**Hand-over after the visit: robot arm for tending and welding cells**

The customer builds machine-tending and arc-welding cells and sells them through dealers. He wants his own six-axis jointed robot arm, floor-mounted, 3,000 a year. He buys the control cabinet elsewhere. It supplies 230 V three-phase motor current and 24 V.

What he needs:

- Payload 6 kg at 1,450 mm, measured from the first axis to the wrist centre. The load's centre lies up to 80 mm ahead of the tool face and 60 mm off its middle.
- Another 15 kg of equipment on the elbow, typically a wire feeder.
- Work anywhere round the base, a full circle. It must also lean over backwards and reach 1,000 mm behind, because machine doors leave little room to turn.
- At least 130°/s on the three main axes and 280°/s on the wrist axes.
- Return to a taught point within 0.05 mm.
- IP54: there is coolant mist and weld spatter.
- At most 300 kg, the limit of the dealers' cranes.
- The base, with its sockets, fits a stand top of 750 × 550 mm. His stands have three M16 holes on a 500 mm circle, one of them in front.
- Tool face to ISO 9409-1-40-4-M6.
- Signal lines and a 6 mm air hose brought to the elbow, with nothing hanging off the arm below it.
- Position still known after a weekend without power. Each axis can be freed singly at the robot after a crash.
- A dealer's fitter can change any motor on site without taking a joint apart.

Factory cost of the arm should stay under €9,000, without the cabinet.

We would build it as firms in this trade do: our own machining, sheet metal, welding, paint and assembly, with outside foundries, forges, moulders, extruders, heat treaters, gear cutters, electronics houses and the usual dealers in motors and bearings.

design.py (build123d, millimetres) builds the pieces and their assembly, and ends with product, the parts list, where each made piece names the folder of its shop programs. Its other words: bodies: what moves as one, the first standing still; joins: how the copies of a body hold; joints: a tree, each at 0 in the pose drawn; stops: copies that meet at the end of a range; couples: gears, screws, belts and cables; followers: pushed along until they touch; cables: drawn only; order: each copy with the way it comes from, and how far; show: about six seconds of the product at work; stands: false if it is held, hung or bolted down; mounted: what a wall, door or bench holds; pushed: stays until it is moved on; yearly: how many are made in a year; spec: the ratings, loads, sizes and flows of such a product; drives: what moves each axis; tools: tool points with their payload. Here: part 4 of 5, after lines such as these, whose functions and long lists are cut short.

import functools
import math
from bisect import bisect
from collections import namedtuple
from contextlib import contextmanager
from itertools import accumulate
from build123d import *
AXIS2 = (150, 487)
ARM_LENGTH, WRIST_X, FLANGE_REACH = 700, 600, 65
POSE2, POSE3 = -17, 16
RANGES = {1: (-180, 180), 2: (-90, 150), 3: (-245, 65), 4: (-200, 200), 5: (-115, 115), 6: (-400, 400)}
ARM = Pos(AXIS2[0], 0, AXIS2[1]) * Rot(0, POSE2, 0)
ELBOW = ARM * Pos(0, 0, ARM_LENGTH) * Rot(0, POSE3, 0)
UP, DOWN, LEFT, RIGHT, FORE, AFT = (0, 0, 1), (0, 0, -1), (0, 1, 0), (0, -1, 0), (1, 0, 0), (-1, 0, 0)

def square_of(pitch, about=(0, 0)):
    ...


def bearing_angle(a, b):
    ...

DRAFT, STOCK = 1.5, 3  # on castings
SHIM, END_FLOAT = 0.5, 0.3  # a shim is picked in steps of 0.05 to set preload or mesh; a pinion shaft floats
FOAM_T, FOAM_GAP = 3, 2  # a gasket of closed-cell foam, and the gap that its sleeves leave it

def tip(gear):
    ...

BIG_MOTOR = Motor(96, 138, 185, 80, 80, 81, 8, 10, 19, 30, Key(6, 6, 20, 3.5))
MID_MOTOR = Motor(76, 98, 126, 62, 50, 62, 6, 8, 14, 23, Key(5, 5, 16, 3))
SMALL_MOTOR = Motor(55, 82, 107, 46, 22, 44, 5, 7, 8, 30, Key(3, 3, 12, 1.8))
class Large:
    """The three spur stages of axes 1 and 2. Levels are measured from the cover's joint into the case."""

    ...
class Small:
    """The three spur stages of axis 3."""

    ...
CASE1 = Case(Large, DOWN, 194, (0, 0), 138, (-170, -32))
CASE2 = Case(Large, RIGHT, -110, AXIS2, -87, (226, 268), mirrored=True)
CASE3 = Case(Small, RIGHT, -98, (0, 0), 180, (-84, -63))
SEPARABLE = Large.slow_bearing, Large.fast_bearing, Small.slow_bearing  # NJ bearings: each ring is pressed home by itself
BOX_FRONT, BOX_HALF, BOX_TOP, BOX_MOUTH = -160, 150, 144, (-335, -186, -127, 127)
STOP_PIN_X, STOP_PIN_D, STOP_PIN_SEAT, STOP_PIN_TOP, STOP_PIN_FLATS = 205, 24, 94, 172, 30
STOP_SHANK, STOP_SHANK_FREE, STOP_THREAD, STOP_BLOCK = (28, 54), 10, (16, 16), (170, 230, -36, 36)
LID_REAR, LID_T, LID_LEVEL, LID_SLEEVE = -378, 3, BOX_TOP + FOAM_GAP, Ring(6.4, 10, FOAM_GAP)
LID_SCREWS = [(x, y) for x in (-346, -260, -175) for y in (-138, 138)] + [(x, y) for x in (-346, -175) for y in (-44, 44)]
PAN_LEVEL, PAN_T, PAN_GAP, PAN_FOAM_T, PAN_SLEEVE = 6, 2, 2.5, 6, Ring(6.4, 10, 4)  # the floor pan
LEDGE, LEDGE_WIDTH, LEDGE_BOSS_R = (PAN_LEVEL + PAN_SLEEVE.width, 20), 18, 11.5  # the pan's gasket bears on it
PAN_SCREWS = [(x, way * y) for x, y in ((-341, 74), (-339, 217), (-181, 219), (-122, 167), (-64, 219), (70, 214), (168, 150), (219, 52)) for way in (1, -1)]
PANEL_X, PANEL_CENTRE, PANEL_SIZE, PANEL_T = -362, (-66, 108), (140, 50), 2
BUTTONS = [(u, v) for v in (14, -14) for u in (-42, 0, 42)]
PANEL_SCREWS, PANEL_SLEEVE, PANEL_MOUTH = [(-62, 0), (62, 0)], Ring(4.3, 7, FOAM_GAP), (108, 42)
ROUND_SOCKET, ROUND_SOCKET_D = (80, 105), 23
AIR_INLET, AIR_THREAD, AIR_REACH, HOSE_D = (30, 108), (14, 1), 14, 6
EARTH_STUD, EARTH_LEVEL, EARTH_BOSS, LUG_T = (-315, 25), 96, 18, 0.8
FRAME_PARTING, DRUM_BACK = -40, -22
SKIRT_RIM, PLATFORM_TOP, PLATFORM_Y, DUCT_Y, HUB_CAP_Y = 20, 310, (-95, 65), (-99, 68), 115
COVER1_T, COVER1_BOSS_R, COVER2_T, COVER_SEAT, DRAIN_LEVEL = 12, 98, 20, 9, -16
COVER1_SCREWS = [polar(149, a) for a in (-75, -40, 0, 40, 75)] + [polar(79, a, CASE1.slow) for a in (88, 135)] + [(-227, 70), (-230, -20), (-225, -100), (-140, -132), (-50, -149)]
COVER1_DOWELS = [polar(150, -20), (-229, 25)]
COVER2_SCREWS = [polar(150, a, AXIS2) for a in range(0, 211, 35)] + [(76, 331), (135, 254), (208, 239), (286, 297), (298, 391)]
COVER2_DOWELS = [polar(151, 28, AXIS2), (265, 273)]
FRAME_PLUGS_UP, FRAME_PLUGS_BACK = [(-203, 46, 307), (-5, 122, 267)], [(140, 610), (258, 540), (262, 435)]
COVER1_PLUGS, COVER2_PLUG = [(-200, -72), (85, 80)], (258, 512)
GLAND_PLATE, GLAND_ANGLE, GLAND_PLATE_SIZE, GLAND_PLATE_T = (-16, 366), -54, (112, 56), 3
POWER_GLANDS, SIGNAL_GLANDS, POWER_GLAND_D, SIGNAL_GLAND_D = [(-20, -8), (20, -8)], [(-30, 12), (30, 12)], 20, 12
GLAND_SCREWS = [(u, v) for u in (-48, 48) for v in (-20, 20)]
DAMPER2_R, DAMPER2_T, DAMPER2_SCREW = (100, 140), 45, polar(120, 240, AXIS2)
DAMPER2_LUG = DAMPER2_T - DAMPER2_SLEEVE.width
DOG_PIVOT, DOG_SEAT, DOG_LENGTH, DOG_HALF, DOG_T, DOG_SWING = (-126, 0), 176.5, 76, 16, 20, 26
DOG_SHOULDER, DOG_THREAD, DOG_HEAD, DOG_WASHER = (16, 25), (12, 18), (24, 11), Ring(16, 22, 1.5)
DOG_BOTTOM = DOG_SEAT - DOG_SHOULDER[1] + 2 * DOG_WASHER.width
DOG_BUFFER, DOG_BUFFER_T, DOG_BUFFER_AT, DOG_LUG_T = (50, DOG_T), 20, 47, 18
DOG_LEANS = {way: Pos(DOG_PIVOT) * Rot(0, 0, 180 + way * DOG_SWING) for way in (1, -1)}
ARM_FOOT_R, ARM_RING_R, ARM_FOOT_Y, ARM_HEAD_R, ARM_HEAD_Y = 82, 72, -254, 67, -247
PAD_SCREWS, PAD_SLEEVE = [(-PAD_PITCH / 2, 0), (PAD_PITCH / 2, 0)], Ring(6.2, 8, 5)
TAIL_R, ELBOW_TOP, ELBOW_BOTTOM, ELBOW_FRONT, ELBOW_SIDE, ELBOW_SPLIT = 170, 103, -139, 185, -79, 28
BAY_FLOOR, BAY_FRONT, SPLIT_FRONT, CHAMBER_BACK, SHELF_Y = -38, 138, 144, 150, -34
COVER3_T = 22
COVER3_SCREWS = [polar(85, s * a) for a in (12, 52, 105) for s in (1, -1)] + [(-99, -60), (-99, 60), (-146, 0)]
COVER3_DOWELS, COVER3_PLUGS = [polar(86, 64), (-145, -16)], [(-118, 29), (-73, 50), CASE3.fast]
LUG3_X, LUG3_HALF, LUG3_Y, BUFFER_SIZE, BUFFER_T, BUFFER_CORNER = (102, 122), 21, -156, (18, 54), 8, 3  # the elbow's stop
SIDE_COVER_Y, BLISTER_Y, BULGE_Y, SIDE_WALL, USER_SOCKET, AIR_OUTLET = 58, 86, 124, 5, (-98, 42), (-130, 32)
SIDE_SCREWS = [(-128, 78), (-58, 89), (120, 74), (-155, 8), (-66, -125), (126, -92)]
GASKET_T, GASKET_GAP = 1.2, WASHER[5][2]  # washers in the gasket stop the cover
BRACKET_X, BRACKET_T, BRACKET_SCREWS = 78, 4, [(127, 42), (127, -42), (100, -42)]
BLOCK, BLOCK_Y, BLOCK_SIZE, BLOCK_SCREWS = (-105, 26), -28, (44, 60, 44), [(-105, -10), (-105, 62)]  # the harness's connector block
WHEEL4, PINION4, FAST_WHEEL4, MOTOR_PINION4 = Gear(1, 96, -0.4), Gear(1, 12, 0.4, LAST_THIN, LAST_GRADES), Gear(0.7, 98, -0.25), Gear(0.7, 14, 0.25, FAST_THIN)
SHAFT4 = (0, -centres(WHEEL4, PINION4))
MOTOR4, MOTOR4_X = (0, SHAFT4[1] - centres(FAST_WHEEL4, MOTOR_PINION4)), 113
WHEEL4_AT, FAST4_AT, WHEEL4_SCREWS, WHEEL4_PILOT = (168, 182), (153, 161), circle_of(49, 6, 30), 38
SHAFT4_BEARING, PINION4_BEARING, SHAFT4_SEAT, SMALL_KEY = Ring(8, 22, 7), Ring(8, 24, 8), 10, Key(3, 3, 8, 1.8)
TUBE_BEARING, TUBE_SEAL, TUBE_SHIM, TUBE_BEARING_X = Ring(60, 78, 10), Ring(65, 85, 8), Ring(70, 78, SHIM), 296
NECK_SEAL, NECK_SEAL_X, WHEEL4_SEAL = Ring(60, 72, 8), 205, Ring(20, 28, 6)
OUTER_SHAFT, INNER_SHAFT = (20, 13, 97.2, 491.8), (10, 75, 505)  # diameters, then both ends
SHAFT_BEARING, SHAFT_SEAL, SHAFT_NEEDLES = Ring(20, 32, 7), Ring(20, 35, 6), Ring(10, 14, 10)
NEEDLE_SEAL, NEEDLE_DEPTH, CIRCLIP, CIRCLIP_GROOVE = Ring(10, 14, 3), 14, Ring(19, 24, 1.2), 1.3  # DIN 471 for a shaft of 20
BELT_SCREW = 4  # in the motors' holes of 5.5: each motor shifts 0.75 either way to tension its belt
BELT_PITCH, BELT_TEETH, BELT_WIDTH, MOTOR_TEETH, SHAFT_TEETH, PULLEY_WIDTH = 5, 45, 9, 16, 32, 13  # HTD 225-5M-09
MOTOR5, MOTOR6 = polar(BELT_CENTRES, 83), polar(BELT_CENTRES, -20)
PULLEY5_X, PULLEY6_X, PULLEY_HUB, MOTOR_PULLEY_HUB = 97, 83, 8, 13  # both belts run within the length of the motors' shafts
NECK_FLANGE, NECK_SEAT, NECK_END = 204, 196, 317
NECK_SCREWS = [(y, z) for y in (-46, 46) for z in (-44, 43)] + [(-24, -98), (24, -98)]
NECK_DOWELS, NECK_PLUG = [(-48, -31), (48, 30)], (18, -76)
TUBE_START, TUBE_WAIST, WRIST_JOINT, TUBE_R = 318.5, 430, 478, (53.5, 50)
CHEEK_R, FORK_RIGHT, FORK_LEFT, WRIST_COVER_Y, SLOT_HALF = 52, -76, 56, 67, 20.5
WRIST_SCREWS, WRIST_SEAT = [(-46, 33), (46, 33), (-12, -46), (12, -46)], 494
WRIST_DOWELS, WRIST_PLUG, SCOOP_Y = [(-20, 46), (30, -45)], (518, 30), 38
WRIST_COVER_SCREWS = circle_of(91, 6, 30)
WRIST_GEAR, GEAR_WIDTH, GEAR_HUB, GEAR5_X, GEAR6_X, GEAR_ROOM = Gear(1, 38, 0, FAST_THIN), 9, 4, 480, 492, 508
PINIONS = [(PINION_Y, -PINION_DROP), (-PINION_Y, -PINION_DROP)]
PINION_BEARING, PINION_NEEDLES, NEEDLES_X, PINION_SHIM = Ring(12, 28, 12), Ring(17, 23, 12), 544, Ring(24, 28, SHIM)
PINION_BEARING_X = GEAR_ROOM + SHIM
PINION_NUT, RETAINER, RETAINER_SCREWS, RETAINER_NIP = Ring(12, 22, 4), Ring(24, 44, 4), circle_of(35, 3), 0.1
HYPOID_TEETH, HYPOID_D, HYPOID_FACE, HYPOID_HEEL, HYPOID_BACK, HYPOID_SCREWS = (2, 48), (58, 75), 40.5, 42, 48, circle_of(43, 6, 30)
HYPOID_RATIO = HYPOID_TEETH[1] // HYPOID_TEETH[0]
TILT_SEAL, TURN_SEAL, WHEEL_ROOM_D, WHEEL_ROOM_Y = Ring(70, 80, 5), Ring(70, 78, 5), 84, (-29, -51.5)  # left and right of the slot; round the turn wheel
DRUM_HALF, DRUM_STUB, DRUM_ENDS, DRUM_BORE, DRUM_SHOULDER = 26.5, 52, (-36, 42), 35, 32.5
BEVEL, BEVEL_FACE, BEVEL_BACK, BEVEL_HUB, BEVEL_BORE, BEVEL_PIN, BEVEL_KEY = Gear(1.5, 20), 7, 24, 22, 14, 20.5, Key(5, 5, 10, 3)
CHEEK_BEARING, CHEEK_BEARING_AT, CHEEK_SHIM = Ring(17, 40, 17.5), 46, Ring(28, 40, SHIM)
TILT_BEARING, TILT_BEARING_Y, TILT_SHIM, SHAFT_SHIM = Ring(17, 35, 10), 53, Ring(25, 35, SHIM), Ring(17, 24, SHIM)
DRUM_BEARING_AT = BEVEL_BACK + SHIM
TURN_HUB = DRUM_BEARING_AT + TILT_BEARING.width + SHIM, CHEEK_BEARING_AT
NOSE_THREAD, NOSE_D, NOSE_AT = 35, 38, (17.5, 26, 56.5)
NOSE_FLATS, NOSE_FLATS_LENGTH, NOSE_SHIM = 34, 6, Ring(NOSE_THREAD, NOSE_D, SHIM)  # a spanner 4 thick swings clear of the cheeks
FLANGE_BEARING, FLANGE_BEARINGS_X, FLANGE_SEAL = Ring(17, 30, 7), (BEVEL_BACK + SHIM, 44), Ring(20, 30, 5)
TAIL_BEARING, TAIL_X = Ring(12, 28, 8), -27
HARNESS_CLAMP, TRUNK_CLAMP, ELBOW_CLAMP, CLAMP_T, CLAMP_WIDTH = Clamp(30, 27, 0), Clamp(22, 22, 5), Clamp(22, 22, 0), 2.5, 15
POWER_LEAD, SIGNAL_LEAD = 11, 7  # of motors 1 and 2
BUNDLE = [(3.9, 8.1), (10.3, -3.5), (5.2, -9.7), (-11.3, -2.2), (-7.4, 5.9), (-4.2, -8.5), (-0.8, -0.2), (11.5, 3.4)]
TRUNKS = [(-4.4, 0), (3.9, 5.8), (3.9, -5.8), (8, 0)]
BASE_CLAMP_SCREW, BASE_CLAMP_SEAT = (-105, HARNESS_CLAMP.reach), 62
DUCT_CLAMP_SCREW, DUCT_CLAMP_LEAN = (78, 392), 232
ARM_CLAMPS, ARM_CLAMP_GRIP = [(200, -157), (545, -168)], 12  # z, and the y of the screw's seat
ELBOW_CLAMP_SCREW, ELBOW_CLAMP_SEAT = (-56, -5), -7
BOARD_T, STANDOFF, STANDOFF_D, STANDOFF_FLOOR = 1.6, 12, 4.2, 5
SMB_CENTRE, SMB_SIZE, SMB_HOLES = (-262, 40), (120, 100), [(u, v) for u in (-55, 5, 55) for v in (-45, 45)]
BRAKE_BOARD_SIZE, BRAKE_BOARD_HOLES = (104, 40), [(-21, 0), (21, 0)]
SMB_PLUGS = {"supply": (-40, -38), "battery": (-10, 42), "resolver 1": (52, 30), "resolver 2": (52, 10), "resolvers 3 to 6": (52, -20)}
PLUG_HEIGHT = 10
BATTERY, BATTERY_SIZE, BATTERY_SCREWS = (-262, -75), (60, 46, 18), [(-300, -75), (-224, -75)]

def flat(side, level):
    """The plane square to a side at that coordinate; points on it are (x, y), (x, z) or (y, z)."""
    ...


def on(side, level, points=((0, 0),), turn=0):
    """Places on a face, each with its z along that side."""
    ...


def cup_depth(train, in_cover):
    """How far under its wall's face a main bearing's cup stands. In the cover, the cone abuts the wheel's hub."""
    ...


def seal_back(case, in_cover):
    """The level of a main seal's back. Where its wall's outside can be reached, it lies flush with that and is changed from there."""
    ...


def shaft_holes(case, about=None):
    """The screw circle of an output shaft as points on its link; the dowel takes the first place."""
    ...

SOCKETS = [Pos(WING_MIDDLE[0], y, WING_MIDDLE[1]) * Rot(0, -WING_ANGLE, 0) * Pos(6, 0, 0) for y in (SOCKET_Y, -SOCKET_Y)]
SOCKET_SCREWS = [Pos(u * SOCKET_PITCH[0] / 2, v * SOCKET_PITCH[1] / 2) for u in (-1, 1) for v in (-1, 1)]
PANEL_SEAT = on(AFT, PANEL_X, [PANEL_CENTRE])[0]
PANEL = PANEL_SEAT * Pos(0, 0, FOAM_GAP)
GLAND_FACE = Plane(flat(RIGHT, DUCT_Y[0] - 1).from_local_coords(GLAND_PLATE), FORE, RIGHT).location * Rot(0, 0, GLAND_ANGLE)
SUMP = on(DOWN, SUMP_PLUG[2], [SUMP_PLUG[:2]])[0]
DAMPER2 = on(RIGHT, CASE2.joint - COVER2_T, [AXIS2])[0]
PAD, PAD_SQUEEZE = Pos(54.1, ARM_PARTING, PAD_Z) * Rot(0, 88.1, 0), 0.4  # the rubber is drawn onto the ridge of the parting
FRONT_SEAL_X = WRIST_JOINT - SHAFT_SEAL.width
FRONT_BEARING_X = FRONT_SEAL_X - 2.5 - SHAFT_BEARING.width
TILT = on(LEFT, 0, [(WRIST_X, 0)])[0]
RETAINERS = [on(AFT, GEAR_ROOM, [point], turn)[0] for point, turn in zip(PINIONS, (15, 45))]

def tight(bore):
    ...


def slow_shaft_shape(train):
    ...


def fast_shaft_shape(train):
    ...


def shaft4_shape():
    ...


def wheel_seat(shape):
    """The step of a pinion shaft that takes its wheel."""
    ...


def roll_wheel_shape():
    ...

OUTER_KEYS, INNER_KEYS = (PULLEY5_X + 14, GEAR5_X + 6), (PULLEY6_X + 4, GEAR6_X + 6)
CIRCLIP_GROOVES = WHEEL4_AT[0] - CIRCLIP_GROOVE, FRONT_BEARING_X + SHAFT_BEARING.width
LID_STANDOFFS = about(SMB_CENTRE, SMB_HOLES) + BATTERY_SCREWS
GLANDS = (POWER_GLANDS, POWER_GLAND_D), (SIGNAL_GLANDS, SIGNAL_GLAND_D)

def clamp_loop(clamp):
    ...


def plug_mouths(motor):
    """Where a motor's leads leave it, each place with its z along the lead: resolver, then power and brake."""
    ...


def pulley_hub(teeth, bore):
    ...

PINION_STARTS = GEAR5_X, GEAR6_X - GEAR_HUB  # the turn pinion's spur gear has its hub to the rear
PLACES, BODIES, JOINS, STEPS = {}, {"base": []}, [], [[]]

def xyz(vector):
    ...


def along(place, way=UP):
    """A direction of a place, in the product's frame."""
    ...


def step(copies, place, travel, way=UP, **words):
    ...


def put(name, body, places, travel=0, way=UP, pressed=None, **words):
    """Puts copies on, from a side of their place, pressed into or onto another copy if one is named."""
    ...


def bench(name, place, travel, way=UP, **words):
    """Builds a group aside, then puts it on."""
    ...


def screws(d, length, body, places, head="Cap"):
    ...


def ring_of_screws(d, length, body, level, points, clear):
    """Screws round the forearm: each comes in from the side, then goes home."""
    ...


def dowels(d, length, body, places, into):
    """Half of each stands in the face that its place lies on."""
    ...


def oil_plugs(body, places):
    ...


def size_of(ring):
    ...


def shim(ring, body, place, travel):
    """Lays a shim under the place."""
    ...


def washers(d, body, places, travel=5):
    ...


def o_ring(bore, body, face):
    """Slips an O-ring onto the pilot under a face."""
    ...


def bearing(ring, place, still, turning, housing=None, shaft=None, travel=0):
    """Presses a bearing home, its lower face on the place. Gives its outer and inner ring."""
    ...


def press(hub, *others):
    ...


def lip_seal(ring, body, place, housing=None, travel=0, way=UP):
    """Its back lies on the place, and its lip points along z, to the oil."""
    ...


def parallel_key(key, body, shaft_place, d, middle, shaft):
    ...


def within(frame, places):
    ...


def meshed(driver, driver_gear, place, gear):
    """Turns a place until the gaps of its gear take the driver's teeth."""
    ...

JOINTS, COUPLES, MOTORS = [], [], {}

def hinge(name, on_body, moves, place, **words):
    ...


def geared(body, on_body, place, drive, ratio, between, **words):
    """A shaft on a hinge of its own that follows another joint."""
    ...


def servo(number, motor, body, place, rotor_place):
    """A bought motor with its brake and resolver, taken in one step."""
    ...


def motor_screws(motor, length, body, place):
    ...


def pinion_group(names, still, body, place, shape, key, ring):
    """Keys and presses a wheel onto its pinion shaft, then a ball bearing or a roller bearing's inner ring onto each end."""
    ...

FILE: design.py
def gear_case(number, case, frame, housing, body, output_body, output_place, cover_name, cover_screws, cover_dowels, seat, aside=None):
    """Lays a train into its case and closes the cover. Gives the fast wheel with its place."""
    train, size = case.train, case.train.name
    at = lambda side, level, *points: within(frame, on(side, case.joint + level, points))
    slow_body, fast_body = f"slow shaft {number}", f"fast shaft {number}"
    slow = meshed(output_place, train.wheel, at(case.inward, 0, case.slow)[0], train.slow_pinion)
    fast = meshed(slow, train.slow_wheel, at(case.inward, 0, case.fast)[0], train.fast_pinion)

    def wall(side, level, seat_in, in_cover=False):
        deeper, cup, play = -sum(side), cup_depth(train, in_cover), END_FLOAT * in_cover
        floor = lambda point, depth: at(side, level + deeper * depth, point)[0]
        if in_cover:
            shim(train.shim, body, floor(case.axis, cup), cup + 2)
        put(f"Outer ring {size_of(train.main)}", body, floor(case.axis, cup), cup + 2, pressed=seat_in)
        for ring, point in ((train.slow_bearing, case.slow), (train.fast_bearing, case.fast)):
            if ring in SEPARABLE:
                put(f"Outer ring {size_of(ring)}", body, floor(point, ring.width + play), ring.width + 2, pressed=seat_in)

    back_seal = at(case.side, seal_back(case, False), case.axis)[0]
    if not train.open_back:
        lip_seal(train.seal, body, back_seal, housing, train.back_wall - train.back)
    wall(case.side, train.back, housing)
    clear, out = train.fast_bearing.width + 0.5, train.back_wall + 2
    sideways = aside and [along(frame, Vector(case.side) * clear), along(frame, (aside[0] - case.fast[0], 0, aside[1] - case.fast[1])), along(frame, Vector(case.side) * out)]
    with bench(fast_body, fast, 0 if aside else out, DOWN, **({"path": sideways} if aside else {})):
        fast_shaft, fast_wheel = pinion_group((f"{size} fast shaft", f"{size} fast wheel"), body, fast_body, fast, fast_shaft_shape(train), train.fast_key, train.fast_bearing)
    # Both cones are pressed onto the output gear. The slow shaft is brought into mesh from the side, and the two are lowered as one.
    # A ball bearing on the fast shaft stands in the slow wheel's way: the two pass it off centre, and move over once they are under it.
    dodge = train.fast_bearing.outside / 2 + tip(train.slow_wheel) / 2 - math.dist(case.slow, case.fast) + 1
    round_it = [along(frame, Vector(case.side) * (train.slow_at[0] - 0.5)), xyz((slow.position - fast.position).normalized() * dodge), along(frame, Vector(case.side) * out)]
    straight = train.fast_bearing in SEPARABLE
    with bench(f"last stage {number}", output_place, out * straight, DOWN, **({} if straight else {"path": round_it})):
        output = put(f"{size} output gear", output_body, output_place)
        for side, level in ((case.side, train.back + train.cup), (case.inward, -cup_depth(train, True))):
            put(f"Inner ring {size_of(train.main)}", output_body, at(side, level, case.axis), train.main.width + 28, DOWN, output)
        with bench(slow_body, HOME, 0, path=[xyz((slow.position - output_place.position).normalized() * 60)]):
            slow_shaft, slow_wheel = pinion_group((f"{size} slow shaft", f"{size} slow wheel"), body, slow_body, slow, slow_shaft_shape(train), train.slow_key, train.slow_bearing)
    dowels(train.dowel, 20, body, at(case.side, 0, *cover_dowels), housing)
    with bench(f"cover {number}", output_place, 2 - train.shaft_end, DOWN):
        cover = put(cover_name, body, frame)
        wall(case.inward, 0, cover, in_cover=True)
    screws(8, 25, body, at(case.side, -seat, *cover_screws))
    lip_seal(train.seal, body, at(case.inward, seal_back(case, True), case.axis), cover, 18, DOWN)
    if train.open_back:
        lip_seal(train.seal, body, back_seal, housing, way=DOWN)
    dowels(train.dowel, 20, output_body, within(output_place, on(DOWN, train.shaft_end, [(train.screw_circle / 2, 0)])), output)
    sense = 1 if output_body == "base" or number == 3 else -1
    geared(slow_body, body, slow, f"axis {number}", sense * train.wheel.count / train.slow_pinion.count, [slow_shaft, output])
    geared(fast_body, body, fast, slow_body, -train.slow_wheel.count / train.fast_pinion.count, [fast_shaft, slow_wheel])
    return fast_wheel, fast


def train_motor(number, case, frame, body, fast_wheel, fast, turn, screw_length):
    train, rotor_body = case.train, f"rotor {number}"
    place = frame * on(case.inward, case.joint + train.motor_level, [case.motor], turn)[0]
    rotor = meshed(fast, train.fast_wheel, place, train.motor_pinion)
    with bench(f"motor {number}", place, train.motor_level - train.fast_at[0] + 3):
        parts = servo(number, train.motor, body, place, rotor)
        step(parts, place, 0)
        o_ring(train.motor.pilot, body, place)
        with bench(f"pinion {number}", rotor, train.motor.reach, DOWN):
            pinion = put(f"{train.name} motor pinion", rotor_body, rotor)
            shoulder = train.motor_bearing_at + train.motor_bearing.width
            bearing(train.motor_bearing, place * on(DOWN, shoulder - train.motor_level)[0], body, rotor_body, shaft=pinion, travel=shoulder - train.fast_at[0] + 3)
        JOINS.append([pinion, parts[1], "glue"])
    motor_screws(train.motor, screw_length, body, place)
    geared(rotor_body, body, rotor, f"fast shaft {number}", -train.fast_wheel.count / train.motor_pinion.count, [pinion, fast_wheel])


def shaft_screws(case, body, frame, about, length):
    train = case.train
    screws(train.screw, length, body, within(frame, on(case.side, case.joint + train.shaft_end - train.grip, shaft_holes(case, about)[1:])))


HOME = Location()
CLAMP1 = on(DOWN, BASE_CLAMP_SEAT, [BASE_CLAMP_SCREW], 180)[0]
CLAMP2 = on(RIGHT, DUCT_Y[1] - 10, [DUCT_CLAMP_SCREW], DUCT_CLAMP_LEAN)[0]
CLAMPS3 = [ARM * on(RIGHT, y - ARM_CLAMP_GRIP, [(TRUNK_CLAMP.reach, z)], 270)[0] for z, y in ARM_CLAMPS]
CLAMP4 = ELBOW * on(LEFT, ELBOW_CLAMP_SEAT, [ELBOW_CLAMP_SCREW])[0]
EARTH = on(UP, EARTH_LEVEL, [EARTH_STUD], 45)[0]
SMB = on(DOWN, LID_LEVEL + LID_T - STANDOFF, [SMB_CENTRE])[0]
BRAKE_BOARD = PANEL * Pos(0, 0, PANEL_T - STANDOFF - BOARD_T)
SHAFT_LINE = ELBOW * on(FORE, 0)[0]
WRIST = ELBOW * TILT
NOSE = ELBOW * on(FORE, WRIST_X)[0]


def build_frame():
    """The turning frame with the drives of axes 1 and 2."""
    frame = put("Frame", "frame", HOME)
    drive1 = gear_case(1, CASE1, HOME, frame, "frame", "base", Pos(0, 0, CASE1.joint), "Turntable cover", COVER1_SCREWS, COVER1_DOWELS, COVER1_T)
    drive2 = gear_case(2, CASE2, HOME, frame, "frame", "lower arm", ARM * on(LEFT, CASE2.joint)[0], "Shoulder cover", COVER2_SCREWS, COVER2_DOWELS, COVER_SEAT, (205, 335))
    oil_plugs("frame", on(DOWN, CASE1.joint + DRAIN_LEVEL, COVER1_PLUGS) + [SUMP])
    oil_plugs("frame", [Pos(p) for p in FRAME_PLUGS_UP])
    oil_plugs("frame", on(LEFT, DRUM_BACK - 1, FRAME_PLUGS_BACK))
    oil_plugs("frame", on(RIGHT, CASE2.joint - COVER2_T + 1.5, [COVER2_PLUG]))
    train_motor(1, CASE1, HOME, "frame", *drive1, 0, 25)
    train_motor(2, CASE2, HOME, "frame", *drive2, 270, 25)
    put("Shoulder damper", "frame", DAMPER2, DAMPER2_T)
    put("Damper sleeve", "frame", on(RIGHT, CASE2.joint - COVER2_T - DAMPER2_LUG, [DAMPER2_SCREW]), 10)
    screws(8, 25, "frame", washers(8, "frame", on(RIGHT, CASE2.joint - COVER2_T - DAMPER2_T, [DAMPER2_SCREW])))
    for way, lean in DOG_LEANS.items():
        face = lean * Pos(DOG_BUFFER_AT, way * (DOG_HALF + DOG_BUFFER_T), DOG_BOTTOM + DOG_T) * Rot(way * (90 + DRAFT), 0, 0) * Pos(0, -way * DOG_T / 2, 0)
        JOINS.append([put("Stop buffer", "frame", face, 5), "Turntable cover-1", "glue"])
    pivot, washer = on(DOWN, DOG_SEAT, [DOG_PIVOT], 180)[0], f"Shim {size_of(DOG_WASHER)}"
    with bench("stop dog", pivot, 26):
        put("Shoulder screw", "frame", pivot)
        for k in (1, 2):
            put(washer, "frame", pivot * Pos(0, 0, DOG_SHOULDER[1] - k * DOG_WASHER.width), 45, DOWN)
        put("Stop dog", "stop dog", pivot * Pos(0, 0, DOG_SEAT - DOG_BOTTOM - DOG_T), 42, DOWN)
        put(washer, "frame", pivot, 22, DOWN)
    hinge("stop dog", "frame", "stop dog", pivot, range=[-DOG_SWING, DOG_SWING])
    put("Gland plate", "frame", GLAND_FACE, 10)
    screws(4, 10, "frame", [GLAND_FACE * Pos(*p, GLAND_PLATE_T) for p in GLAND_SCREWS], "Button")
    for name, (points, _) in zip(("Power gland", "Cable gland"), GLANDS):
        put(name, "frame", [GLAND_FACE * Pos(*p, GLAND_PLATE_T) for p in points], 10)
    opening = [a - b for a, b in zip(AXIS2, DUCT_CLAMP_SCREW)]
    put("Trunk clamp", "frame", CLAMP2, path=[[0, -3, 0], [opening[0], 0, opening[1]], [0, 95, 0]])
    screws(6, 20, "frame", on(LEFT, DUCT_Y[1] - 1, [DUCT_CLAMP_SCREW]))


def build_forearm(roll_shaft, roll_pinion):
    """The tube in its neck, with the wheel of axis 4 and both coaxial shafts."""
    ahead, back = lambda x, *points: within(ELBOW, on(FORE, x, points or [(0, 0)])), lambda x, *points: within(ELBOW, on(AFT, x, points or [(0, 0)]))
    neck = put("Neck", "elbow", ELBOW)
    for shaft, point, ring, body in ((roll_shaft, SHAFT4, PINION4_BEARING, "roll shaft"), (roll_pinion, MOTOR4, SHAFT4_BEARING, "rotor 4")):
        JOINS.append([bearing(ring, back(ELBOW_FRONT + ring.width + END_FLOAT, point)[0], "elbow", body, neck)[1], shaft, "glue"])  # retaining compound, medium strength
    lip_seal(NECK_SEAL, "elbow", back(NECK_SEAL_X), neck, NECK_SEAL_X - ELBOW_FRONT + 2)
    rings = [bearing(TUBE_BEARING, back(ELBOW_FRONT + TUBE_BEARING.width)[0], "elbow", "forearm", neck)[1]]
    shim(TUBE_SHIM, "elbow", ahead(TUBE_BEARING_X)[0], 23)
    rings.append(bearing(TUBE_BEARING, ahead(TUBE_BEARING_X)[0], "elbow", "forearm", neck, travel=23)[1])
    lip_seal(TUBE_SEAL, "elbow", back(TUBE_BEARING_X + TUBE_BEARING.width + 2 + TUBE_SEAL.width), neck, 11, DOWN)
    tube = put("Forearm tube", "forearm", ELBOW, NECK_END - ELBOW_FRONT + 2, FORE)
    press(tube, *rings)
    wheel = put("Roll wheel", "forearm", SHAFT_LINE, 6, DOWN)
    screws(5, 25, "forearm", back(WHEEL4_AT[0], *WHEEL4_SCREWS))
    lip_seal(WHEEL4_SEAL, "forearm", back(roll_wheel_shape()[1][1][2]), wheel, 16)
    rings = [bearing(SHAFT_BEARING, back(WHEEL4_AT[0] + SHAFT_BEARING.width)[0], "forearm", "outer shaft", wheel)[1]]
    rings.append(bearing(SHAFT_BEARING, ahead(FRONT_BEARING_X)[0], "forearm", "outer shaft", travel=17)[1])
    outer = put("Outer shaft", "outer shaft", SHAFT_LINE, WRIST_JOINT - OUTER_SHAFT[2] + 2)
    press(outer, *rings)  # an h6 shaft in the rings' minus bores is only a light transition fit; the circlips hold it
    for place in (back(CIRCLIP_GROOVES[0] + CIRCLIP_GROOVE), ahead(CIRCLIP_GROOVES[1])):
        put("Circlip", "outer shaft", place, in_place="opened")
    lip_seal(SHAFT_SEAL, "forearm", ahead(FRONT_SEAL_X), tube, 22)
    for (place,) in (back(OUTER_SHAFT[2] + NEEDLE_DEPTH), ahead(OUTER_SHAFT[3] - NEEDLE_DEPTH)):
        put(f"Needle bush {size_of(SHAFT_NEEDLES)}", "outer shaft", place, NEEDLE_DEPTH + 2, pressed=outer)
        lip_seal(NEEDLE_SEAL, "outer shaft", place * Pos(0, 0, SHAFT_NEEDLES.width + 0.5), outer)
    inner = put("Inner shaft", "inner shaft", SHAFT_LINE, OUTER_SHAFT[3] - INNER_SHAFT[1] + 2)
    parallel_key(SMALL_KEY, "outer shaft", SHAFT_LINE, OUTER_SHAFT[0], OUTER_KEYS[1], outer)
    gears = [put("Sleeve gear", "outer shaft", ahead(GEAR5_X), 27, pressed=outer)]
    parallel_key(SMALL_KEY, "inner shaft", SHAFT_LINE, INNER_SHAFT[0], INNER_KEYS[1], inner)
    gears.append(put("Wrist gear", "inner shaft", ahead(GEAR6_X), 15, pressed=inner))
    dowels(4, 12, "forearm", ahead(WRIST_JOINT, *WRIST_DOWELS), tube)
    return wheel, (outer, inner), gears


def pulley(name, body, place, teeth, bore, travel):
    """Brings a pulley in from the side, slides it on, and sets its screw."""
    copy = put(name, body, place, path=[along(ELBOW, move) for move in ((travel, 0, 0), (0, 100, 0))])
    put("Set screw M4x5", body, place * Pos(0, 0, PULLEY_WIDTH + pulley_hub(teeth, bore)[1] - 4) * Rot(-90, 0, 0) * Pos(0, 0, bore / 2 + 5), 7)
    return copy


def build_wrist_drive(shafts):
    """The belts hang on the shafts' pulleys; the motors' bare shafts are threaded into them, and their own pulleys go on last."""
    facing = lambda side, x, point=(0, 0): ELBOW * on(side, x + PULLEY_WIDTH * (side == AFT), [point])[0]
    drives = (5, "outer", MOTOR5, PULLEY5_X, FORE, AFT), (6, "inner", MOTOR6, PULLEY6_X, AFT, FORE)
    wheels = []
    put("Thrust washer", "inner shaft", facing(FORE, PULLEY6_X + PULLEY_WIDTH), path=[along(ELBOW, move) for move in ((INNER_SHAFT[1] - OUTER_SHAFT[2] - 1, 0, 0), (0, 100, 0))])
    for (_, name, point, x, side, _), shaft, d, key_x in zip(drives, shafts, (OUTER_SHAFT[0], INNER_SHAFT[0]), (OUTER_KEYS[0], INNER_KEYS[0])):
        parallel_key(SMALL_KEY, f"{name} shaft", SHAFT_LINE, d, key_x, shaft)
        front = x + PULLEY_WIDTH + PULLEY_HUB * (side == FORE)
        wheels.append(pulley(f"{name.title()} pulley", f"{name} shaft", facing(side, x), SHAFT_TEETH, d, INNER_SHAFT[1] - front - 0.5))
        put("Belt", "elbow", SHAFT_LINE * Pos(0, 0, x + (PULLEY_WIDTH - BELT_WIDTH) / 2) * Rot(0, 0, bearing_angle((0, 0), point)), in_place="wound")
    with bench("wrist motors", ELBOW, 0, path=[along(ELBOW, move) for move in ((0, 5, 0), (-SMALL_MOTOR.reach - 4, 0, 0), (0, 130, 0))]):
        put("Motor bracket", "elbow", ELBOW)
        for number, _, point, *_ in drives:
            place = ELBOW * on(AFT, BRACKET_X, [point], 180)[0]
            step(servo(number, SMALL_MOTOR, "elbow", place, ELBOW * on(AFT, BRACKET_X, [point])[0]), place, SMALL_MOTOR.reach + 2)
            screws(BELT_SCREW, 12, "elbow", washers(BELT_SCREW, "elbow", [place * Pos(*p, SMALL_MOTOR.flange) for p in square_of(SMALL_MOTOR.pitch)]))
    screws(6, 16, "elbow", within(ELBOW, on(LEFT, SHELF_Y + BRACKET_T, BRACKET_SCREWS)))
    for (number, name, point, x, _, side), wheel in zip(drives, wheels):
        body, rear = f"rotor {number}", x - MOTOR_PULLEY_HUB * (side == AFT)
        driver = pulley("Motor pulley", body, facing(side, x, point), MOTOR_TEETH, SMALL_MOTOR.shaft, BRACKET_X + SMALL_MOTOR.reach + 2.5 - rear)
        geared(body, "elbow", facing(FORE, x, point), f"{name} shaft", None, [driver, wheel], belt=f"Belt-{number - 4}")


def build_upper_arm():
    """The elbow housing with the drives of axes 3 to 6 and the forearm. Gives the two gears that drive the wrist."""
    housing = put("Elbow housing", "elbow", ELBOW)
    output = ARM * on(LEFT, CASE3.joint, [(0, ARM_LENGTH)])[0]
    drive3 = gear_case(3, CASE3, ELBOW, housing, "elbow", "lower arm", output, "Elbow cover", COVER3_SCREWS, COVER3_DOWELS, COVER_SEAT, (-70, 0))
    oil_plugs("elbow", within(ELBOW, on(RIGHT, CASE3.joint - COVER3_T + 1.5, COVER3_PLUGS)))
    lug = ELBOW * on(RIGHT, CASE3.joint + STOCK, [(sum(LUG3_X) / 2, 0)])[0]
    for way in (1, -1):
        face = lug * Pos(0, way * LUG3_HALF, 0) * Rot(way * (DRAFT - 90), 0, 0) * Pos(0, -way * (STOCK + 3 + BUFFER_SIZE[1] / 2), 0)
        JOINS.append([put("Elbow buffer", "elbow", face, 10), "Elbow cover-1", "glue"])

    shaft = meshed(SHAFT_LINE, WHEEL4, ELBOW * on(FORE, 0, [SHAFT4])[0], PINION4)
    motor = ELBOW * on(AFT, MOTOR4_X, [MOTOR4])[0]
    rotor = meshed(shaft * Rot(180, 0, 0), FAST_WHEEL4, motor, MOTOR_PINION4)
    parts = servo(4, SMALL_MOTOR, "elbow", motor, rotor)
    step(parts, motor, 0, path=[along(motor, (0, 0, SMALL_MOTOR.reach + 2)), [0, 100, 0]])
    put("Cap screw M5x20", "elbow", [motor * Pos(*p, SMALL_MOTOR.flange) for p in square_of(SMALL_MOTOR.pitch)], path=[along(motor, (0, 0, SMALL_MOTOR.length + 23)), [0, 100, 0]])
    pinion = put("Roll motor pinion", "rotor 4", rotor, ELBOW_FRONT - MOTOR4_X, DOWN)
    JOINS.append([pinion, parts[1], "glue"])
    for y, z in square_of(SMALL_MOTOR.pitch, MOTOR4):  # these close the far ends of the motor's screw holes
        put("Set screw M5x5", "elbow", ELBOW * on(FORE, CHAMBER_BACK - (0.5 if z > MOTOR4[1] else 5), [(y, z)])[0], 45)
    lip_seal(SHAFT_SEAL, "elbow", ELBOW * on(FORE, CHAMBER_BACK - SHAFT_SEAL.width)[0], housing, 45)
    with bench("roll shaft", shaft, 45):
        roll_shaft = put("Roll shaft", "roll shaft", shaft)
        parallel_key(SMALL_KEY, "roll shaft", shaft, tight(SHAFT4_SEAT), sum(wheel_seat(shaft4_shape())[1:]) / 2, roll_shaft)
        fast_wheel = put("Roll fast wheel", "roll shaft", shaft * Pos(0, 0, FAST4_AT[0]), 25, DOWN, roll_shaft)
        bearing(SHAFT4_BEARING, shaft * on(DOWN, CHAMBER_BACK)[0], "elbow", "roll shaft", shaft=roll_shaft)
    dowels(6, 20, "elbow", within(ELBOW, on(FORE, ELBOW_FRONT, NECK_DOWELS)), housing)
    with bench("forearm", ELBOW, ELBOW_FRONT - INNER_SHAFT[1] + 10, FORE):
        wheel, shafts, gears = build_forearm(roll_shaft, pinion)
    ring_of_screws(6, 25, "elbow", NECK_SEAT, NECK_SCREWS, 35)
    oil_plugs("elbow", ELBOW * on(FORE, NECK_FLANGE - 1.5, [NECK_PLUG])[0])
    geared("roll shaft", "elbow", shaft, "axis 4", -WHEEL4.count / PINION4.count, [roll_shaft, wheel])
    geared("rotor 4", "elbow", rotor, "roll shaft", FAST_WHEEL4.count / MOTOR_PINION4.count, [pinion, fast_wheel])
    build_wrist_drive(shafts)
    train_motor(3, CASE3, ELBOW, "elbow", *drive3, 270, 20)
    put("Connector block", "elbow", ELBOW * on(LEFT, BLOCK_Y, [BLOCK])[0], 70)
    screws(4, 12, "elbow", within(ELBOW, on(LEFT, BLOCK_Y + 4, BLOCK_SCREWS)))
    put("Elbow clamp", "elbow", CLAMP4, 50)
    screws(6, 10, "elbow", [CLAMP4 * Pos(0, 0, CLAMP_T)], "Button")
    return gears

def build_wrist(gears):
    """The fork with the tilt drum, both hypoid sets, the mitre pair and the tool flange."""
    right = ELBOW * on(RIGHT, 0, [(WRIST_X, 0)], 180 / BEVEL.count)[0]
    fork = put("Wrist fork", "forearm", ELBOW)
    shim(CHEEK_SHIM, "forearm", right * on(DOWN, CHEEK_BEARING_AT + CHEEK_BEARING.width)[0], 125)
    with bench("bevel shaft", WRIST, 125):
        shaft = put("Bevel shaft", "bevel shaft", right)
        bevel = put("Mitre gear", "bevel shaft", right, 13, DOWN, shaft)
        put("Dowel 3x20", "bevel shaft", right * on(FORE, -10, [(0, BEVEL_PIN)])[0], 22, pressed=shaft)
        shim(SHAFT_SHIM, "bevel shaft", right * Pos(0, 0, DRUM_BEARING_AT), 42)
        bearing(TILT_BEARING, right * Pos(0, 0, DRUM_BEARING_AT), "tilt drum", "bevel shaft", shaft=shaft, travel=42)
        shim(SHAFT_SHIM, "bevel shaft", right * Pos(0, 0, TURN_HUB[0]), 32)
        parallel_key(BEVEL_KEY, "bevel shaft", right, TILT_BEARING.bore, sum(TURN_HUB) / 2, shaft)
        turn_wheel = put("Turn wheel", "bevel shaft", right, 32, pressed=shaft)
        cheek_ring, _ = bearing(CHEEK_BEARING, right * Pos(0, 0, CHEEK_BEARING_AT), "forearm", "bevel shaft", shaft=shaft)
    press(fork, cheek_ring)
    # The right seal comes in through the slot. Each seal is pressed onto its shoulder by a sleeve through the open left bore.
    put(f"Lip seal {size_of(TURN_SEAL)}", "forearm", right * Pos(0, 0, DRUM_HALF - TURN_SEAL.width), pressed=fork, path=[along(ELBOW, move) for move in ((0, DRUM_HALF, 0), (100, 0, 0))])
    with bench("tilt drum", WRIST, 100):
        drum = put("Tilt drum", "tilt drum", WRIST)
        tail_ring = bearing(TAIL_BEARING, NOSE * Pos(0, 0, TAIL_X), "tilt drum", "flange", drum, travel=65)[1]
    lip_seal(TILT_SEAL, "forearm", WRIST * Pos(0, 0, DRUM_HALF - TILT_SEAL.width), fork, 40)
    wheels = [put("Tilt wheel", "tilt drum", WRIST, 22), turn_wheel]
    screws(4, 12, "tilt drum", [WRIST * Pos(*p, HYPOID_BACK) for p in HYPOID_SCREWS])
    with bench("wrist cover", WRIST, 12):
        cover = put("Wrist cover", "forearm", WRIST)
        seat = WRIST * on(DOWN, TILT_BEARING_Y + TILT_BEARING.width)[0]
        shim(TILT_SHIM, "forearm", seat, 12)
        press(wheels[0], bearing(TILT_BEARING, seat, "forearm", "tilt drum", cover, travel=12)[1])
        o_ring(TILT_SEAL.outside, "forearm", WRIST * Pos(0, 0, FORK_LEFT))
    screws(4, 12, "forearm", [WRIST * Pos(*p, FORK_LEFT + 5) for p in WRIST_COVER_SCREWS], "Button")
    put("Wrist cap", "forearm", ELBOW * on(RIGHT, FORK_RIGHT + 2, [(WRIST_X, 0)])[0], 12, pressed=fork)
    oil_plugs("forearm", ELBOW * on(RIGHT, 1 - SCOOP_Y, [WRIST_PLUG])[0])

    places = [meshed(SHAFT_LINE, WRIST_GEAR, ELBOW * on(FORE, 0, [point])[0], WRIST_GEAR) for point in PINIONS]
    pinions = []
    for name, place in zip(("Tilt pinion", "Turn pinion"), places):
        body = name.lower()
        put(f"Needle bush {size_of(PINION_NEEDLES)}", "forearm", place * Pos(0, 0, NEEDLES_X), 85, DOWN, fork)
        seat = place * on(DOWN, PINION_BEARING_X + PINION_BEARING.width)[0]
        shim(PINION_SHIM, "forearm", seat, 45)
        with bench(body, place, 100, DOWN):
            pinions.append(put(name, body, place))
            bearing(PINION_BEARING, seat, "forearm", body, shaft=pinions[-1], travel=42)
            put("Lock nut", body, place * on(DOWN, PINION_BEARING_X)[0], 30)
        shim(PINION_SHIM, "forearm", place * on(DOWN, GEAR_ROOM)[0], 32)
    for retainer in within(ELBOW, RETAINERS):
        put("Pinion retainer", "forearm", retainer, 32)
        screws(4, 12, "forearm", [retainer * Pos(*p, RETAINER.width) for p in RETAINER_SCREWS], "Button")
    for k, side, x, drive, shaft_body in ((1, DOWN, GEAR6_X + GEAR_WIDTH, "bevel shaft", "inner shaft"), (0, UP, GEAR5_X, "axis 5", "outer shaft")):
        body = ("tilt pinion", "turn pinion")[k]
        parallel_key(SMALL_KEY, body, places[k], INNER_SHAFT[0], PINION_STARTS[k] + 6, pinions[k])
        gear = put("Wrist gear", body, places[k] * on(side, x)[0], 30, UP if side == DOWN else DOWN, pinions[k])
        # Each hypoid set is bought as a lapped pair from a gear cutter with hypoid machines, and is drawn by its cones, without teeth
        geared(body, "forearm", places[k], drive, HYPOID_RATIO, [pinions[k], wheels[k]], unit=True)
        geared(shaft_body, "forearm", SHAFT_LINE, body, -1, [gears[k], gear])

    shim(NOSE_SHIM, "tilt drum", NOSE * Pos(0, 0, NOSE_AT[1]), 30)
    with bench("nose", NOSE, 85):
        nose = put("Wrist nose", "tilt drum", NOSE)
        rear, front = FLANGE_BEARINGS_X
        front_ring = bearing(FLANGE_BEARING, NOSE * Pos(0, 0, front), "tilt drum", "flange", nose, travel=16)[1]
        lip_seal(FLANGE_SEAL, "tilt drum", NOSE * on(DOWN, NOSE_AT[2])[0], nose, way=DOWN)
        flange = put("Tool flange", "flange", NOSE, 85)
        press(flange, front_ring)
        bearing(FLANGE_BEARING, NOSE * on(DOWN, rear + FLANGE_BEARING.width)[0], "tilt drum", "flange", nose, flange, 60)  # a flat sleeve bears on both its rings
        JOINS.append([tail_ring, flange, "glue"])  # retaining compound, medium strength
        shim(SHAFT_SHIM, "flange", NOSE * on(DOWN, BEVEL_BACK)[0], 53)
        mate = put("Mitre gear", "flange", NOSE, 53, DOWN, flange)
        put("Dowel 3x20", "flange", NOSE * on(FORE, -10, [(0, BEVEL_PIN)])[0], 22, pressed=flange)
    geared("bevel shaft", "tilt drum", right, "axis 6", -1, [bevel, mate])


def build_base_fittings():
    """Sockets, the brake release panel, and the lid with the measurement board and its battery."""
    for name, socket in zip(("Power socket", "Customer socket"), SOCKETS):
        put(name, "base", socket, 15)
        screws(4, 12, "base", [socket * screw * Pos(0, 0, 4) for screw in SOCKET_SCREWS])
    put("Round socket", "base", on(AFT, PANEL_X, [ROUND_SOCKET]), 15)
    put("Air fitting", "base", on(AFT, PANEL_X, [AIR_INLET]), 16)
    put("Earth lug", "base", EARTH, 60)
    screws(6, 10, "base", [EARTH * Pos(0, 0, LUG_T)], "Button")
    put("Panel sleeve", "base", [PANEL_SEAT * Pos(p) for p in PANEL_SCREWS], 8)
    put("Panel gasket", "base", PANEL * Pos(0, 0, -FOAM_T), 10)
    # The standoffs clinch: pressing them in makes the sheet flow into a groove under their heads
    with bench("button panel", PANEL, 20):
        panel = put("Button panel", "base", PANEL)
        put("Panel standoff", "base", [PANEL * on(DOWN, PANEL_T, [p])[0] for p in BRAKE_BOARD_HOLES], 14, DOWN, panel)
        with bench("brake board", PANEL, 16, DOWN):
            board = put("Brake board", "base", BRAKE_BOARD)
            put("Push button", "base", [BRAKE_BOARD * Pos(*p, BOARD_T) for p in BUTTONS], 5)
            JOINS.extend([f"Push button-{k + 1}", board, "solder"] for k in range(len(BUTTONS)))
        screws(3, 6, "base", within(BRAKE_BOARD, on(DOWN, 0, BRAKE_BOARD_HOLES)))
        put("Button boot", "base", [PANEL * Pos(*p, PANEL_T) for p in BUTTONS], 8)
    screws(4, 10, "base", [PANEL * Pos(*p, PANEL_T) for p in PANEL_SCREWS], "Button")
    put("Lid sleeve", "base", on(UP, BOX_TOP, LID_SCREWS), 5)
    put("Lid gasket", "base", Pos(0, 0, LID_LEVEL - FOAM_T), 5)
    with bench("lid", HOME, 40):
        lid = put("Base lid", "base", Pos(0, 0, LID_LEVEL))
        put("Lid standoff", "base", on(DOWN, LID_LEVEL + LID_T, LID_STANDOFFS), 14, DOWN, lid)
        put("Measurement board", "base", SMB, 5)
        screws(3, 6, "base", [SMB * Pos(*p, BOARD_T) for p in SMB_HOLES])
        put("Battery", "base", on(DOWN, SMB.position.Z, [BATTERY]), 5)
        screws(3, 6, "base", on(DOWN, SMB.position.Z - 2, BATTERY_SCREWS))
    screws(6, 12, "base", on(UP, LID_LEVEL + LID_T, LID_SCREWS), "Button")


def build_robot():
    put("Base", "base", HOME)
    put("Stop pin", "base", Pos(STOP_PIN_X, 0, STOP_PIN_SEAT), STOP_SHANK[1] + STOP_THREAD[1] + 2)
    build_base_fittings()
    with bench("frame", HOME, 30):
        build_frame()
    shaft_screws(CASE1, "base", HOME, CASE1.axis, 40)
    put("Harness clamp", "base", CLAMP1, BASE_CLAMP_SEAT + 2)
    screws(6, 10, "base", [CLAMP1 * Pos(0, 0, CLAMP_T)], "Button")
    put("Pan sleeve", "base", on(DOWN, LEDGE[0], PAN_SCREWS), 12)
    put("Pan gasket", "base", Pos(0, 0, PAN_LEVEL), 14, DOWN)
    put("Floor pan", "base", Pos(0, 0, PAN_LEVEL - PAN_T), 10, DOWN)
    screws(6, 16, "base", on(DOWN, PAN_LEVEL - PAN_T, PAN_SCREWS), "Button")
    arm = put("Lower arm", "lower arm", ARM, 30, RIGHT)
    shaft_screws(CASE2, "lower arm", ARM, (0, 0), 40)
    put("Arm pad", "lower arm", ARM * PAD, 10)
    sleeves = [ARM * PAD * Pos(*p, PAD_SQUEEZE) for p in PAD_SCREWS]
    put("Pad sleeve", "lower arm", sleeves, 10)
    screws(6, 12, "lower arm", [sleeve * Pos(0, 0, PAD_SLEEVE.width) for sleeve in sleeves], "Button")
    with bench("upper arm", ARM, 30, LEFT):
        gears = build_upper_arm()
    shaft_screws(CASE3, "lower arm", ARM, (0, ARM_LENGTH), 35)
    for case, z, clamp, (clamp_z, y) in zip((CASE2, CASE3), (0, ARM_LENGTH), CLAMPS3, ARM_CLAMPS):
        put("Trunk clamp", "lower arm", clamp, path=[along(ARM, move) for move in ((0, -16, 0), (0, 0, z - clamp_z), (0, -90, 0))])
        screws(6, 20, "lower arm", within(ARM, on(LEFT, y, [(TRUNK_CLAMP.reach, clamp_z)])))
        put(f"{case.train.name} liner", "lower arm", ARM * on(RIGHT, case.joint + case.train.shaft_end - case.train.grip - 2, [(0, z)])[0], 115, pressed=arm)
    with bench("wrist", ELBOW, 32, FORE):
        build_wrist(gears)
    ring_of_screws(6, 25, "forearm", WRIST_SEAT, WRIST_SCREWS, 1)
    put("Cover gasket", "elbow", ELBOW * Location(flat(RIGHT, ELBOW_SPLIT + GASKET_T)), 65, DOWN)
    washers(5, "elbow", within(ELBOW, on(LEFT, ELBOW_SPLIT, SIDE_SCREWS)))
    put("Motor cover", "elbow", ELBOW, 95, LEFT)
    screws(5, 20, "elbow", within(ELBOW, on(LEFT, ELBOW_SPLIT + 10, SIDE_SCREWS)))
    put("Round socket", "elbow", ELBOW * on(LEFT, SIDE_COVER_Y, [USER_SOCKET])[0], 15)
    put("Air fitting", "elbow", ELBOW * on(LEFT, SIDE_COVER_Y, [AIR_OUTLET])[0], 16)
    put("End cap", "frame", on(LEFT, HUB_CAP_Y, [AXIS2]), 15, pressed="Frame-1")
    put("End cap", "lower arm", [ARM * on(RIGHT, y, [(0, z)])[0] for y, z in ((ARM_FOOT_Y, 0), (ARM_HEAD_Y, ARM_LENGTH))], 15, pressed=arm)
    links = "base", "frame", "lower arm", "elbow", "forearm", "tilt drum", "flange"
    axes = HOME, ARM * on(LEFT, 0)[0], ELBOW * on(LEFT, 0)[0], SHAFT_LINE, WRIST, NOSE
    for (number, limits), place, pose in zip(RANGES.items(), axes, (0, POSE2, POSE3, 0, 0, 0)):
        hinge(f"axis {number}", *links[number - 1 : number + 1], place, range=[limit - pose for limit in limits])


build_robot()


# ================================================================ harness
def run(body, frame, *points):
    """Points (x, y, z, and the cable's direction there) on one body."""
    return [[body, xyz((frame * Pos(p[:3])).position), along(frame, Vector(p[3:]).normalized())] for p in points]


def mouth(body, place, way=1):
    """A cable's end: it leaves the place along z, or with way = -1 arrives there."""
    return run(body, place, (0, 0, 0, 0, 0, way))


def motor_plug(number, k):
    _, body, place, motor = MOTORS[number]
    return mouth(body, place * plug_mouths(motor)[k], -1)


def from_socket(side, u, v=0):
    return mouth("base", SOCKETS[side < 0] * on(DOWN, -12, [(u, v)])[0])


def in_base(*points):
    return run("base", HOME, *points)


def on_frame(*points):
    return run("frame", HOME, *points)


def in_elbow(*points):
    return run("elbow", ELBOW, *points)


def board_plug(name, way=1, pin=0):
    return mouth("base", SMB * Pos(*SMB_PLUGS[name], BOARD_T + PLUG_HEIGHT) * Pos(pin, 0, 0), way)


def battery_lead(pin):
    x = BATTERY[0] - 10 + pin
    return mouth("base", on(LEFT, BATTERY[1] + BATTERY_SIZE[1] / 2, [(x, 126)])[0]) + in_base((x, -18, 110, *LEFT)) + board_plug("battery", -1, pin)


def from_board(name, k):
    """A loop back under the board lets the lid be lifted and laid over."""
    y = SMB_CENTRE[1] - SMB_PLUGS[name][1]
    onward, low = 0.45 * y - 9, 28 - 0.5 * BUNDLE[k][0]
    return board_plug(name) + in_base((-241, y, 93, -1, 0, -0.2), (-272, (y + onward) / 2, 62, 0, -0.5, -1), (-240, onward, low, 1, -0.1, -0.2))


def through_clamp(body, place, clamp, u, v):
    y, z = clamp_loop(clamp)
    return run(body, place, *[(x, y + v, z + u, *AFT) for x in (CLAMP_WIDTH / 2, -CLAMP_WIDTH / 2)])


def up_the_hub(k):
    x, y = (1.4 * v for v in BUNDLE[k])
    return through_clamp("base", CLAMP1, HARNESS_CLAMP, *BUNDLE[k]) + in_base((x, y, 140, *UP), (x, y, 200, *UP)) + on_frame((x, y, 300, *UP))


def up_the_arm(k):
    """From the top of the hub through both hollow shafts to the connector block."""
    u, v = TRUNKS[k]
    points = through_clamp("frame", CLAMP2, TRUNK_CLAMP, u, v) + on_frame((AXIS2[0] + v - u / 2, -22, AXIS2[1] - u - v / 2, *RIGHT))
    points += run("lower arm", ARM, (v, -160, -u, *RIGHT), (v, -203 - u, 45, *UP))
    for clamp in CLAMPS3:
        points += through_clamp("lower arm", clamp, TRUNK_CLAMP, u, v)
    points += run("lower arm", ARM, (v, -201 - u, ARM_LENGTH - 44, *UP), (v, -156, ARM_LENGTH + u, *LEFT))
    points += in_elbow((v, -40, u, *LEFT)) + through_clamp("elbow", CLAMP4, ELBOW_CLAMP, v, -u)
    y, z = clamp_loop(ELBOW_CLAMP)
    return points + run("elbow", CLAMP4, (BLOCK[0] + BLOCK_SIZE[0] / 2 - ELBOW_CLAMP_SCREW[0], y - u, z + v, *AFT))


def through_gland(point):
    return run("frame", GLAND_FACE * Pos(point), (0, 0, -12, *UP), (0, 0, 26, *UP))


def under_the_drum(shift):
    """From a gland to motor 2."""
    points = [(32 + 13 * shift, -162, 313 + 9 * shift, 1, 0, -0.7), (118 + 11 * shift, -138, 232 + 9 * shift, 1, 0.5, -1)]
    points += [(174 + 11 * shift, y, 186 - shift, way, 1, -way) for y, way in ((-80, 0.3), (0, -0.1))]
    return on_frame(*points, (163, 72 + 48 * shift, 228, -0.2, 0.5, 1), (163, 82 + 48 * shift, 298, 0.3, 0.1, 1))


def from_block(x, z):
    return in_elbow((x, BLOCK_Y + BLOCK_SIZE[2], z, *LEFT))


def from_block_front(y, z):
    return in_elbow((BLOCK[0] + BLOCK_SIZE[0] / 2, y, z, *FORE))


def into_cover(point, reach):
    return mouth("elbow", ELBOW * on(RIGHT, SIDE_COVER_Y - reach, [point])[0], -1)


def cable(d, finish, *runs):
    return {"d": d, "finish": finish, "through": [point for points in runs for point in points]}


def harness():
    black, orange, blue = "black rubber", "#e8622a plastic", "#2a6fd0 plastic"
    cover_slack = (-71, 44, 19, 1, 0.3, 0), (-39, 39, 43, 0.2, -0.5, 1), (-63, 20, 72, -1, -0.2, 0.1), (-91, 22, 57, -0.6, 0.5, -1)
    lid_slack = (-323, 94, 88, 0.3, 1, -1), (-331, 113, 46, 0.1, -0.2, -1), (-312, 91, 24, 0.9, -1, 0.1), (-296, 73, 45, 0.2, -0.2, 1)
    air_inlet = mouth("base", on(FORE, PANEL_X + AIR_REACH, [AIR_INLET])[0])
    return [
        # the trunks to the elbow: motors, resolvers, customer lines and air
        cable(12, black, from_socket(1, 0), in_base((-216, 133, 42, 0.7, -1, 0.1)), up_the_hub(0), up_the_arm(0)),
        cable(8, black, from_board("resolvers 3 to 6", 1), up_the_hub(1), up_the_arm(1)),
        cable(8, black, from_socket(-1, 0), in_base((-215, -108, 36, 0.6, 1, 0)), up_the_hub(2), up_the_arm(2)),
        cable(HOSE_D, blue, air_inlet, in_base((-282, 48, 94, 0.9, 0.7, -1), (-253, 59, 63, 1, 0, -0.8)), up_the_hub(7), on_frame((41, 10, 350, 0.5, 0.4, 1)), up_the_arm(3)),
        # motors 1 and 2
        cable(POWER_LEAD, orange, from_socket(1, -14), in_base((-226, 121, 35, 0.6, -1, 0.2), (-171, 34, 52, 1, -1, 0.1)), up_the_hub(4), through_gland(POWER_GLANDS[0]), on_frame((-68, -162, 374, *AFT), (-112, -108, 378, 0, 1, 0.2)), motor_plug(1, 1)),
        cable(SIGNAL_LEAD, orange, from_board("resolver 1", 3), up_the_hub(3), on_frame((-34, -32, 366, 0, -0.9, 1)), through_gland(SIGNAL_GLANDS[0]), on_frame((-50, -152, 403, -1, 0, 0.3), (-96, -101, 429, -0.1, 1, 0.5)), motor_plug(1, 0)),
        cable(POWER_LEAD, orange, from_socket(1, 14), in_base((-235, 139, 52, 0.4, -1, 0), (-213, 56, 57, 0.2, -1, 0.1), (-176, -10, 58, 1, -0.4, -0.2)), up_the_hub(5), through_gland(POWER_GLANDS[1]), under_the_drum(0), motor_plug(2, 1)),
        cable(SIGNAL_LEAD, orange, from_board("resolver 2", 6), up_the_hub(6), through_gland(SIGNAL_GLANDS[1]), under_the_drum(1), motor_plug(2, 0)),
        # motors 3 to 6, each with one lead for its resolver and one for power and brake
        cable(5, black, from_block(-108, 10), in_elbow((-87, 56, -16, 0.6, 1, -0.4)), motor_plug(3, 0)),
        cable(7, orange, from_block(-118, 2), in_elbow((-104, 56, -17, 0.6, 1, -0.3)), motor_plug(3, 1)),
        cable(5, black, from_block_front(12, 0), in_elbow((-43, 12, -37, 0.3, 0, -1)), motor_plug(4, 0)),
        cable(7, orange, from_block_front(4, 0), in_elbow((-39, 0, -44, 0.1, -0.2, -1)), motor_plug(4, 1)),
        cable(5, black, from_block_front(MOTOR5[0] - 10, MOTOR5[1]), motor_plug(5, 0)),
        cable(7, orange, from_block_front(10, MOTOR5[1]), motor_plug(5, 1)),
        cable(5, black, from_block(-90, 2), in_elbow((-76, 38, -6, 1, 0.4, -0.5)), motor_plug(6, 0)),
        cable(7, orange, from_block(-98, 12), in_elbow((-79, 45, 2, 1, 0.4, -0.6)), motor_plug(6, 1)),
        # to the motor cover
        cable(6, black, from_block(-92, 24), in_elbow(*cover_slack), into_cover(USER_SOCKET, 12)),
        cable(HOSE_D, blue, in_elbow((-92, -8, BLOCK[1] + BLOCK_SIZE[1] / 2, *UP), (-102, -1, 74, -1, 0.7, 0.5), (-131, 23, 46, 0, 0.4, -1)), into_cover(AIR_OUTLET, AIR_REACH)),
        # in the base: brakes, the board's supply, earth and battery
        cable(6, black, from_socket(1, 28), in_base((-242, 115, 62, *RIGHT), (-255, 16, 72, -0.3, -1, 0.2), (-295, -47, 96, -1, -0.8, 0.5)), mouth("base", BRAKE_BOARD * on(DOWN, -PLUG_HEIGHT)[0], -1)),
        cable(6, black, mouth("base", on(FORE, PANEL_X + 12, [ROUND_SOCKET])[0]), in_base(*lid_slack), board_plug("supply", -1)),
        cable(4, "#9ab82a plastic", from_socket(1, 36, 8), in_base((-261, 125, 83, -0.3, -1, 0.2)), mouth("base", EARTH * on(FORE, 17, [(0, 3)])[0], -1)),
        cable(1.5, "red plastic", battery_lead(-1.5)),
        cable(1.5, "black plastic", battery_lead(1.5)),
    ]


# ================================================================ pieces
ORANGE, STEEL, BLACK = "#e8622a paint", "steel", "black paint"
IRON, ALLOY, GEAR_STEEL, TOUGH_STEEL, SHEET = "ductile iron", "aluminium A356", "case-hardening steel 16MnCr5", "alloy steel 42CrMo4", "steel DC01"


def thread(male, d, pitch, start, end):
    return {"male": male, "d": d, "pitch": pitch, "from": list(start), "to": list(end)}


def made(material, finish, *names, **words):
    return {name: {"folder": name.lower().replace(" ", "_"), "material": material, "finish": finish, **words} for name in names}


def bought(name, material, finish, grams, **words):
    return {"bought": name, "material": material, "finish": finish, "grams": grams, **words}


def standard(start, norm, finish):
    return {name: {"bought": f"{norm} {name.split()[-1]}", "finish": finish} for name in PLACES if name.startswith(start)}


BEARINGS = {  # name, grams
    Large.main: ("taper roller bearing 32922", 1250),
    Small.main: ("taper roller bearing 32914", 490),
    TUBE_BEARING: ("angular contact ball bearing 71812", 100),
    Large.slow_bearing: ("cylindrical roller bearing NJ 204", 110),
    Small.slow_bearing: ("cylindrical roller bearing NJ 202", 48),
    PINION_BEARING: ("double-row angular contact ball bearing 3001", 27),
    Large.motor_bearing: ("deep groove ball bearing 16006", 85),
    Small.motor_bearing: ("deep groove ball bearing 16003", 32),
    Small.fast_bearing: ("BEARING 6200", 32),
    SHAFT4_BEARING: ("BEARING 608", 12),
    PINION4_BEARING: ("BEARING 628", 17),
    SHAFT_BEARING: ("BEARING 6804", 17),
    CHEEK_BEARING: ("double-row angular contact ball bearing 3203", 96),
    TILT_BEARING: ("BEARING 6003", 39),
    TAIL_BEARING: ("BEARING 6001", 22),
    FLANGE_BEARING: ("BEARING 6903", 17),
}
# The shafts of motors 1 to 4 stand in the gears' oil. A lip seal in each motor's flange keeps it from winding and brake
SERVOS = {  # name, then grams of stator, rotor, brake and resolver
    BIG_MOTOR: ("AC servo motor 1.2 kW at 2000 rpm, winding for 5000 rpm, 5.7 / 16 Nm, 9.5 / 27 A, with FKM shaft seal, 24 V brake and resolver", 4800, 1500, 1000, 200),
    MID_MOTOR: ("AC servo motor 0.6 kW, 2 / 6 Nm, with FKM shaft seal, 24 V brake and resolver", 2100, 650, 450, 120),
    SMALL_MOTOR: ("AC servo motor 0.2 kW, 0.64 / 1.9 Nm, with FKM shaft seal, 24 V brake and resolver", 900, 220, 220, 80),
}
SEALS = {Large.seal: 42, Small.seal: 35, TUBE_SEAL: 30, NECK_SEAL: 17, WHEEL4_SEAL: 3, TILT_SEAL: 12, TURN_SEAL: 10, SHAFT_SEAL: 6, FLANGE_SEAL: 3, NEEDLE_SEAL: 0.5}
SHIMS = Large.shim, Small.shim, TUBE_SHIM, TILT_SHIM, CHEEK_SHIM, SHAFT_SHIM, NOSE_SHIM, PINION_SHIM, DOG_WASHER
KEYS = Large.slow_key, Large.fast_key, BEVEL_KEY, Small.fast_key, SMALL_KEY


def ring_grams(ring):
    return round(math.pi / 4 * (ring.outside**2 - ring.bore**2) * ring.width * 0.00785, 1)
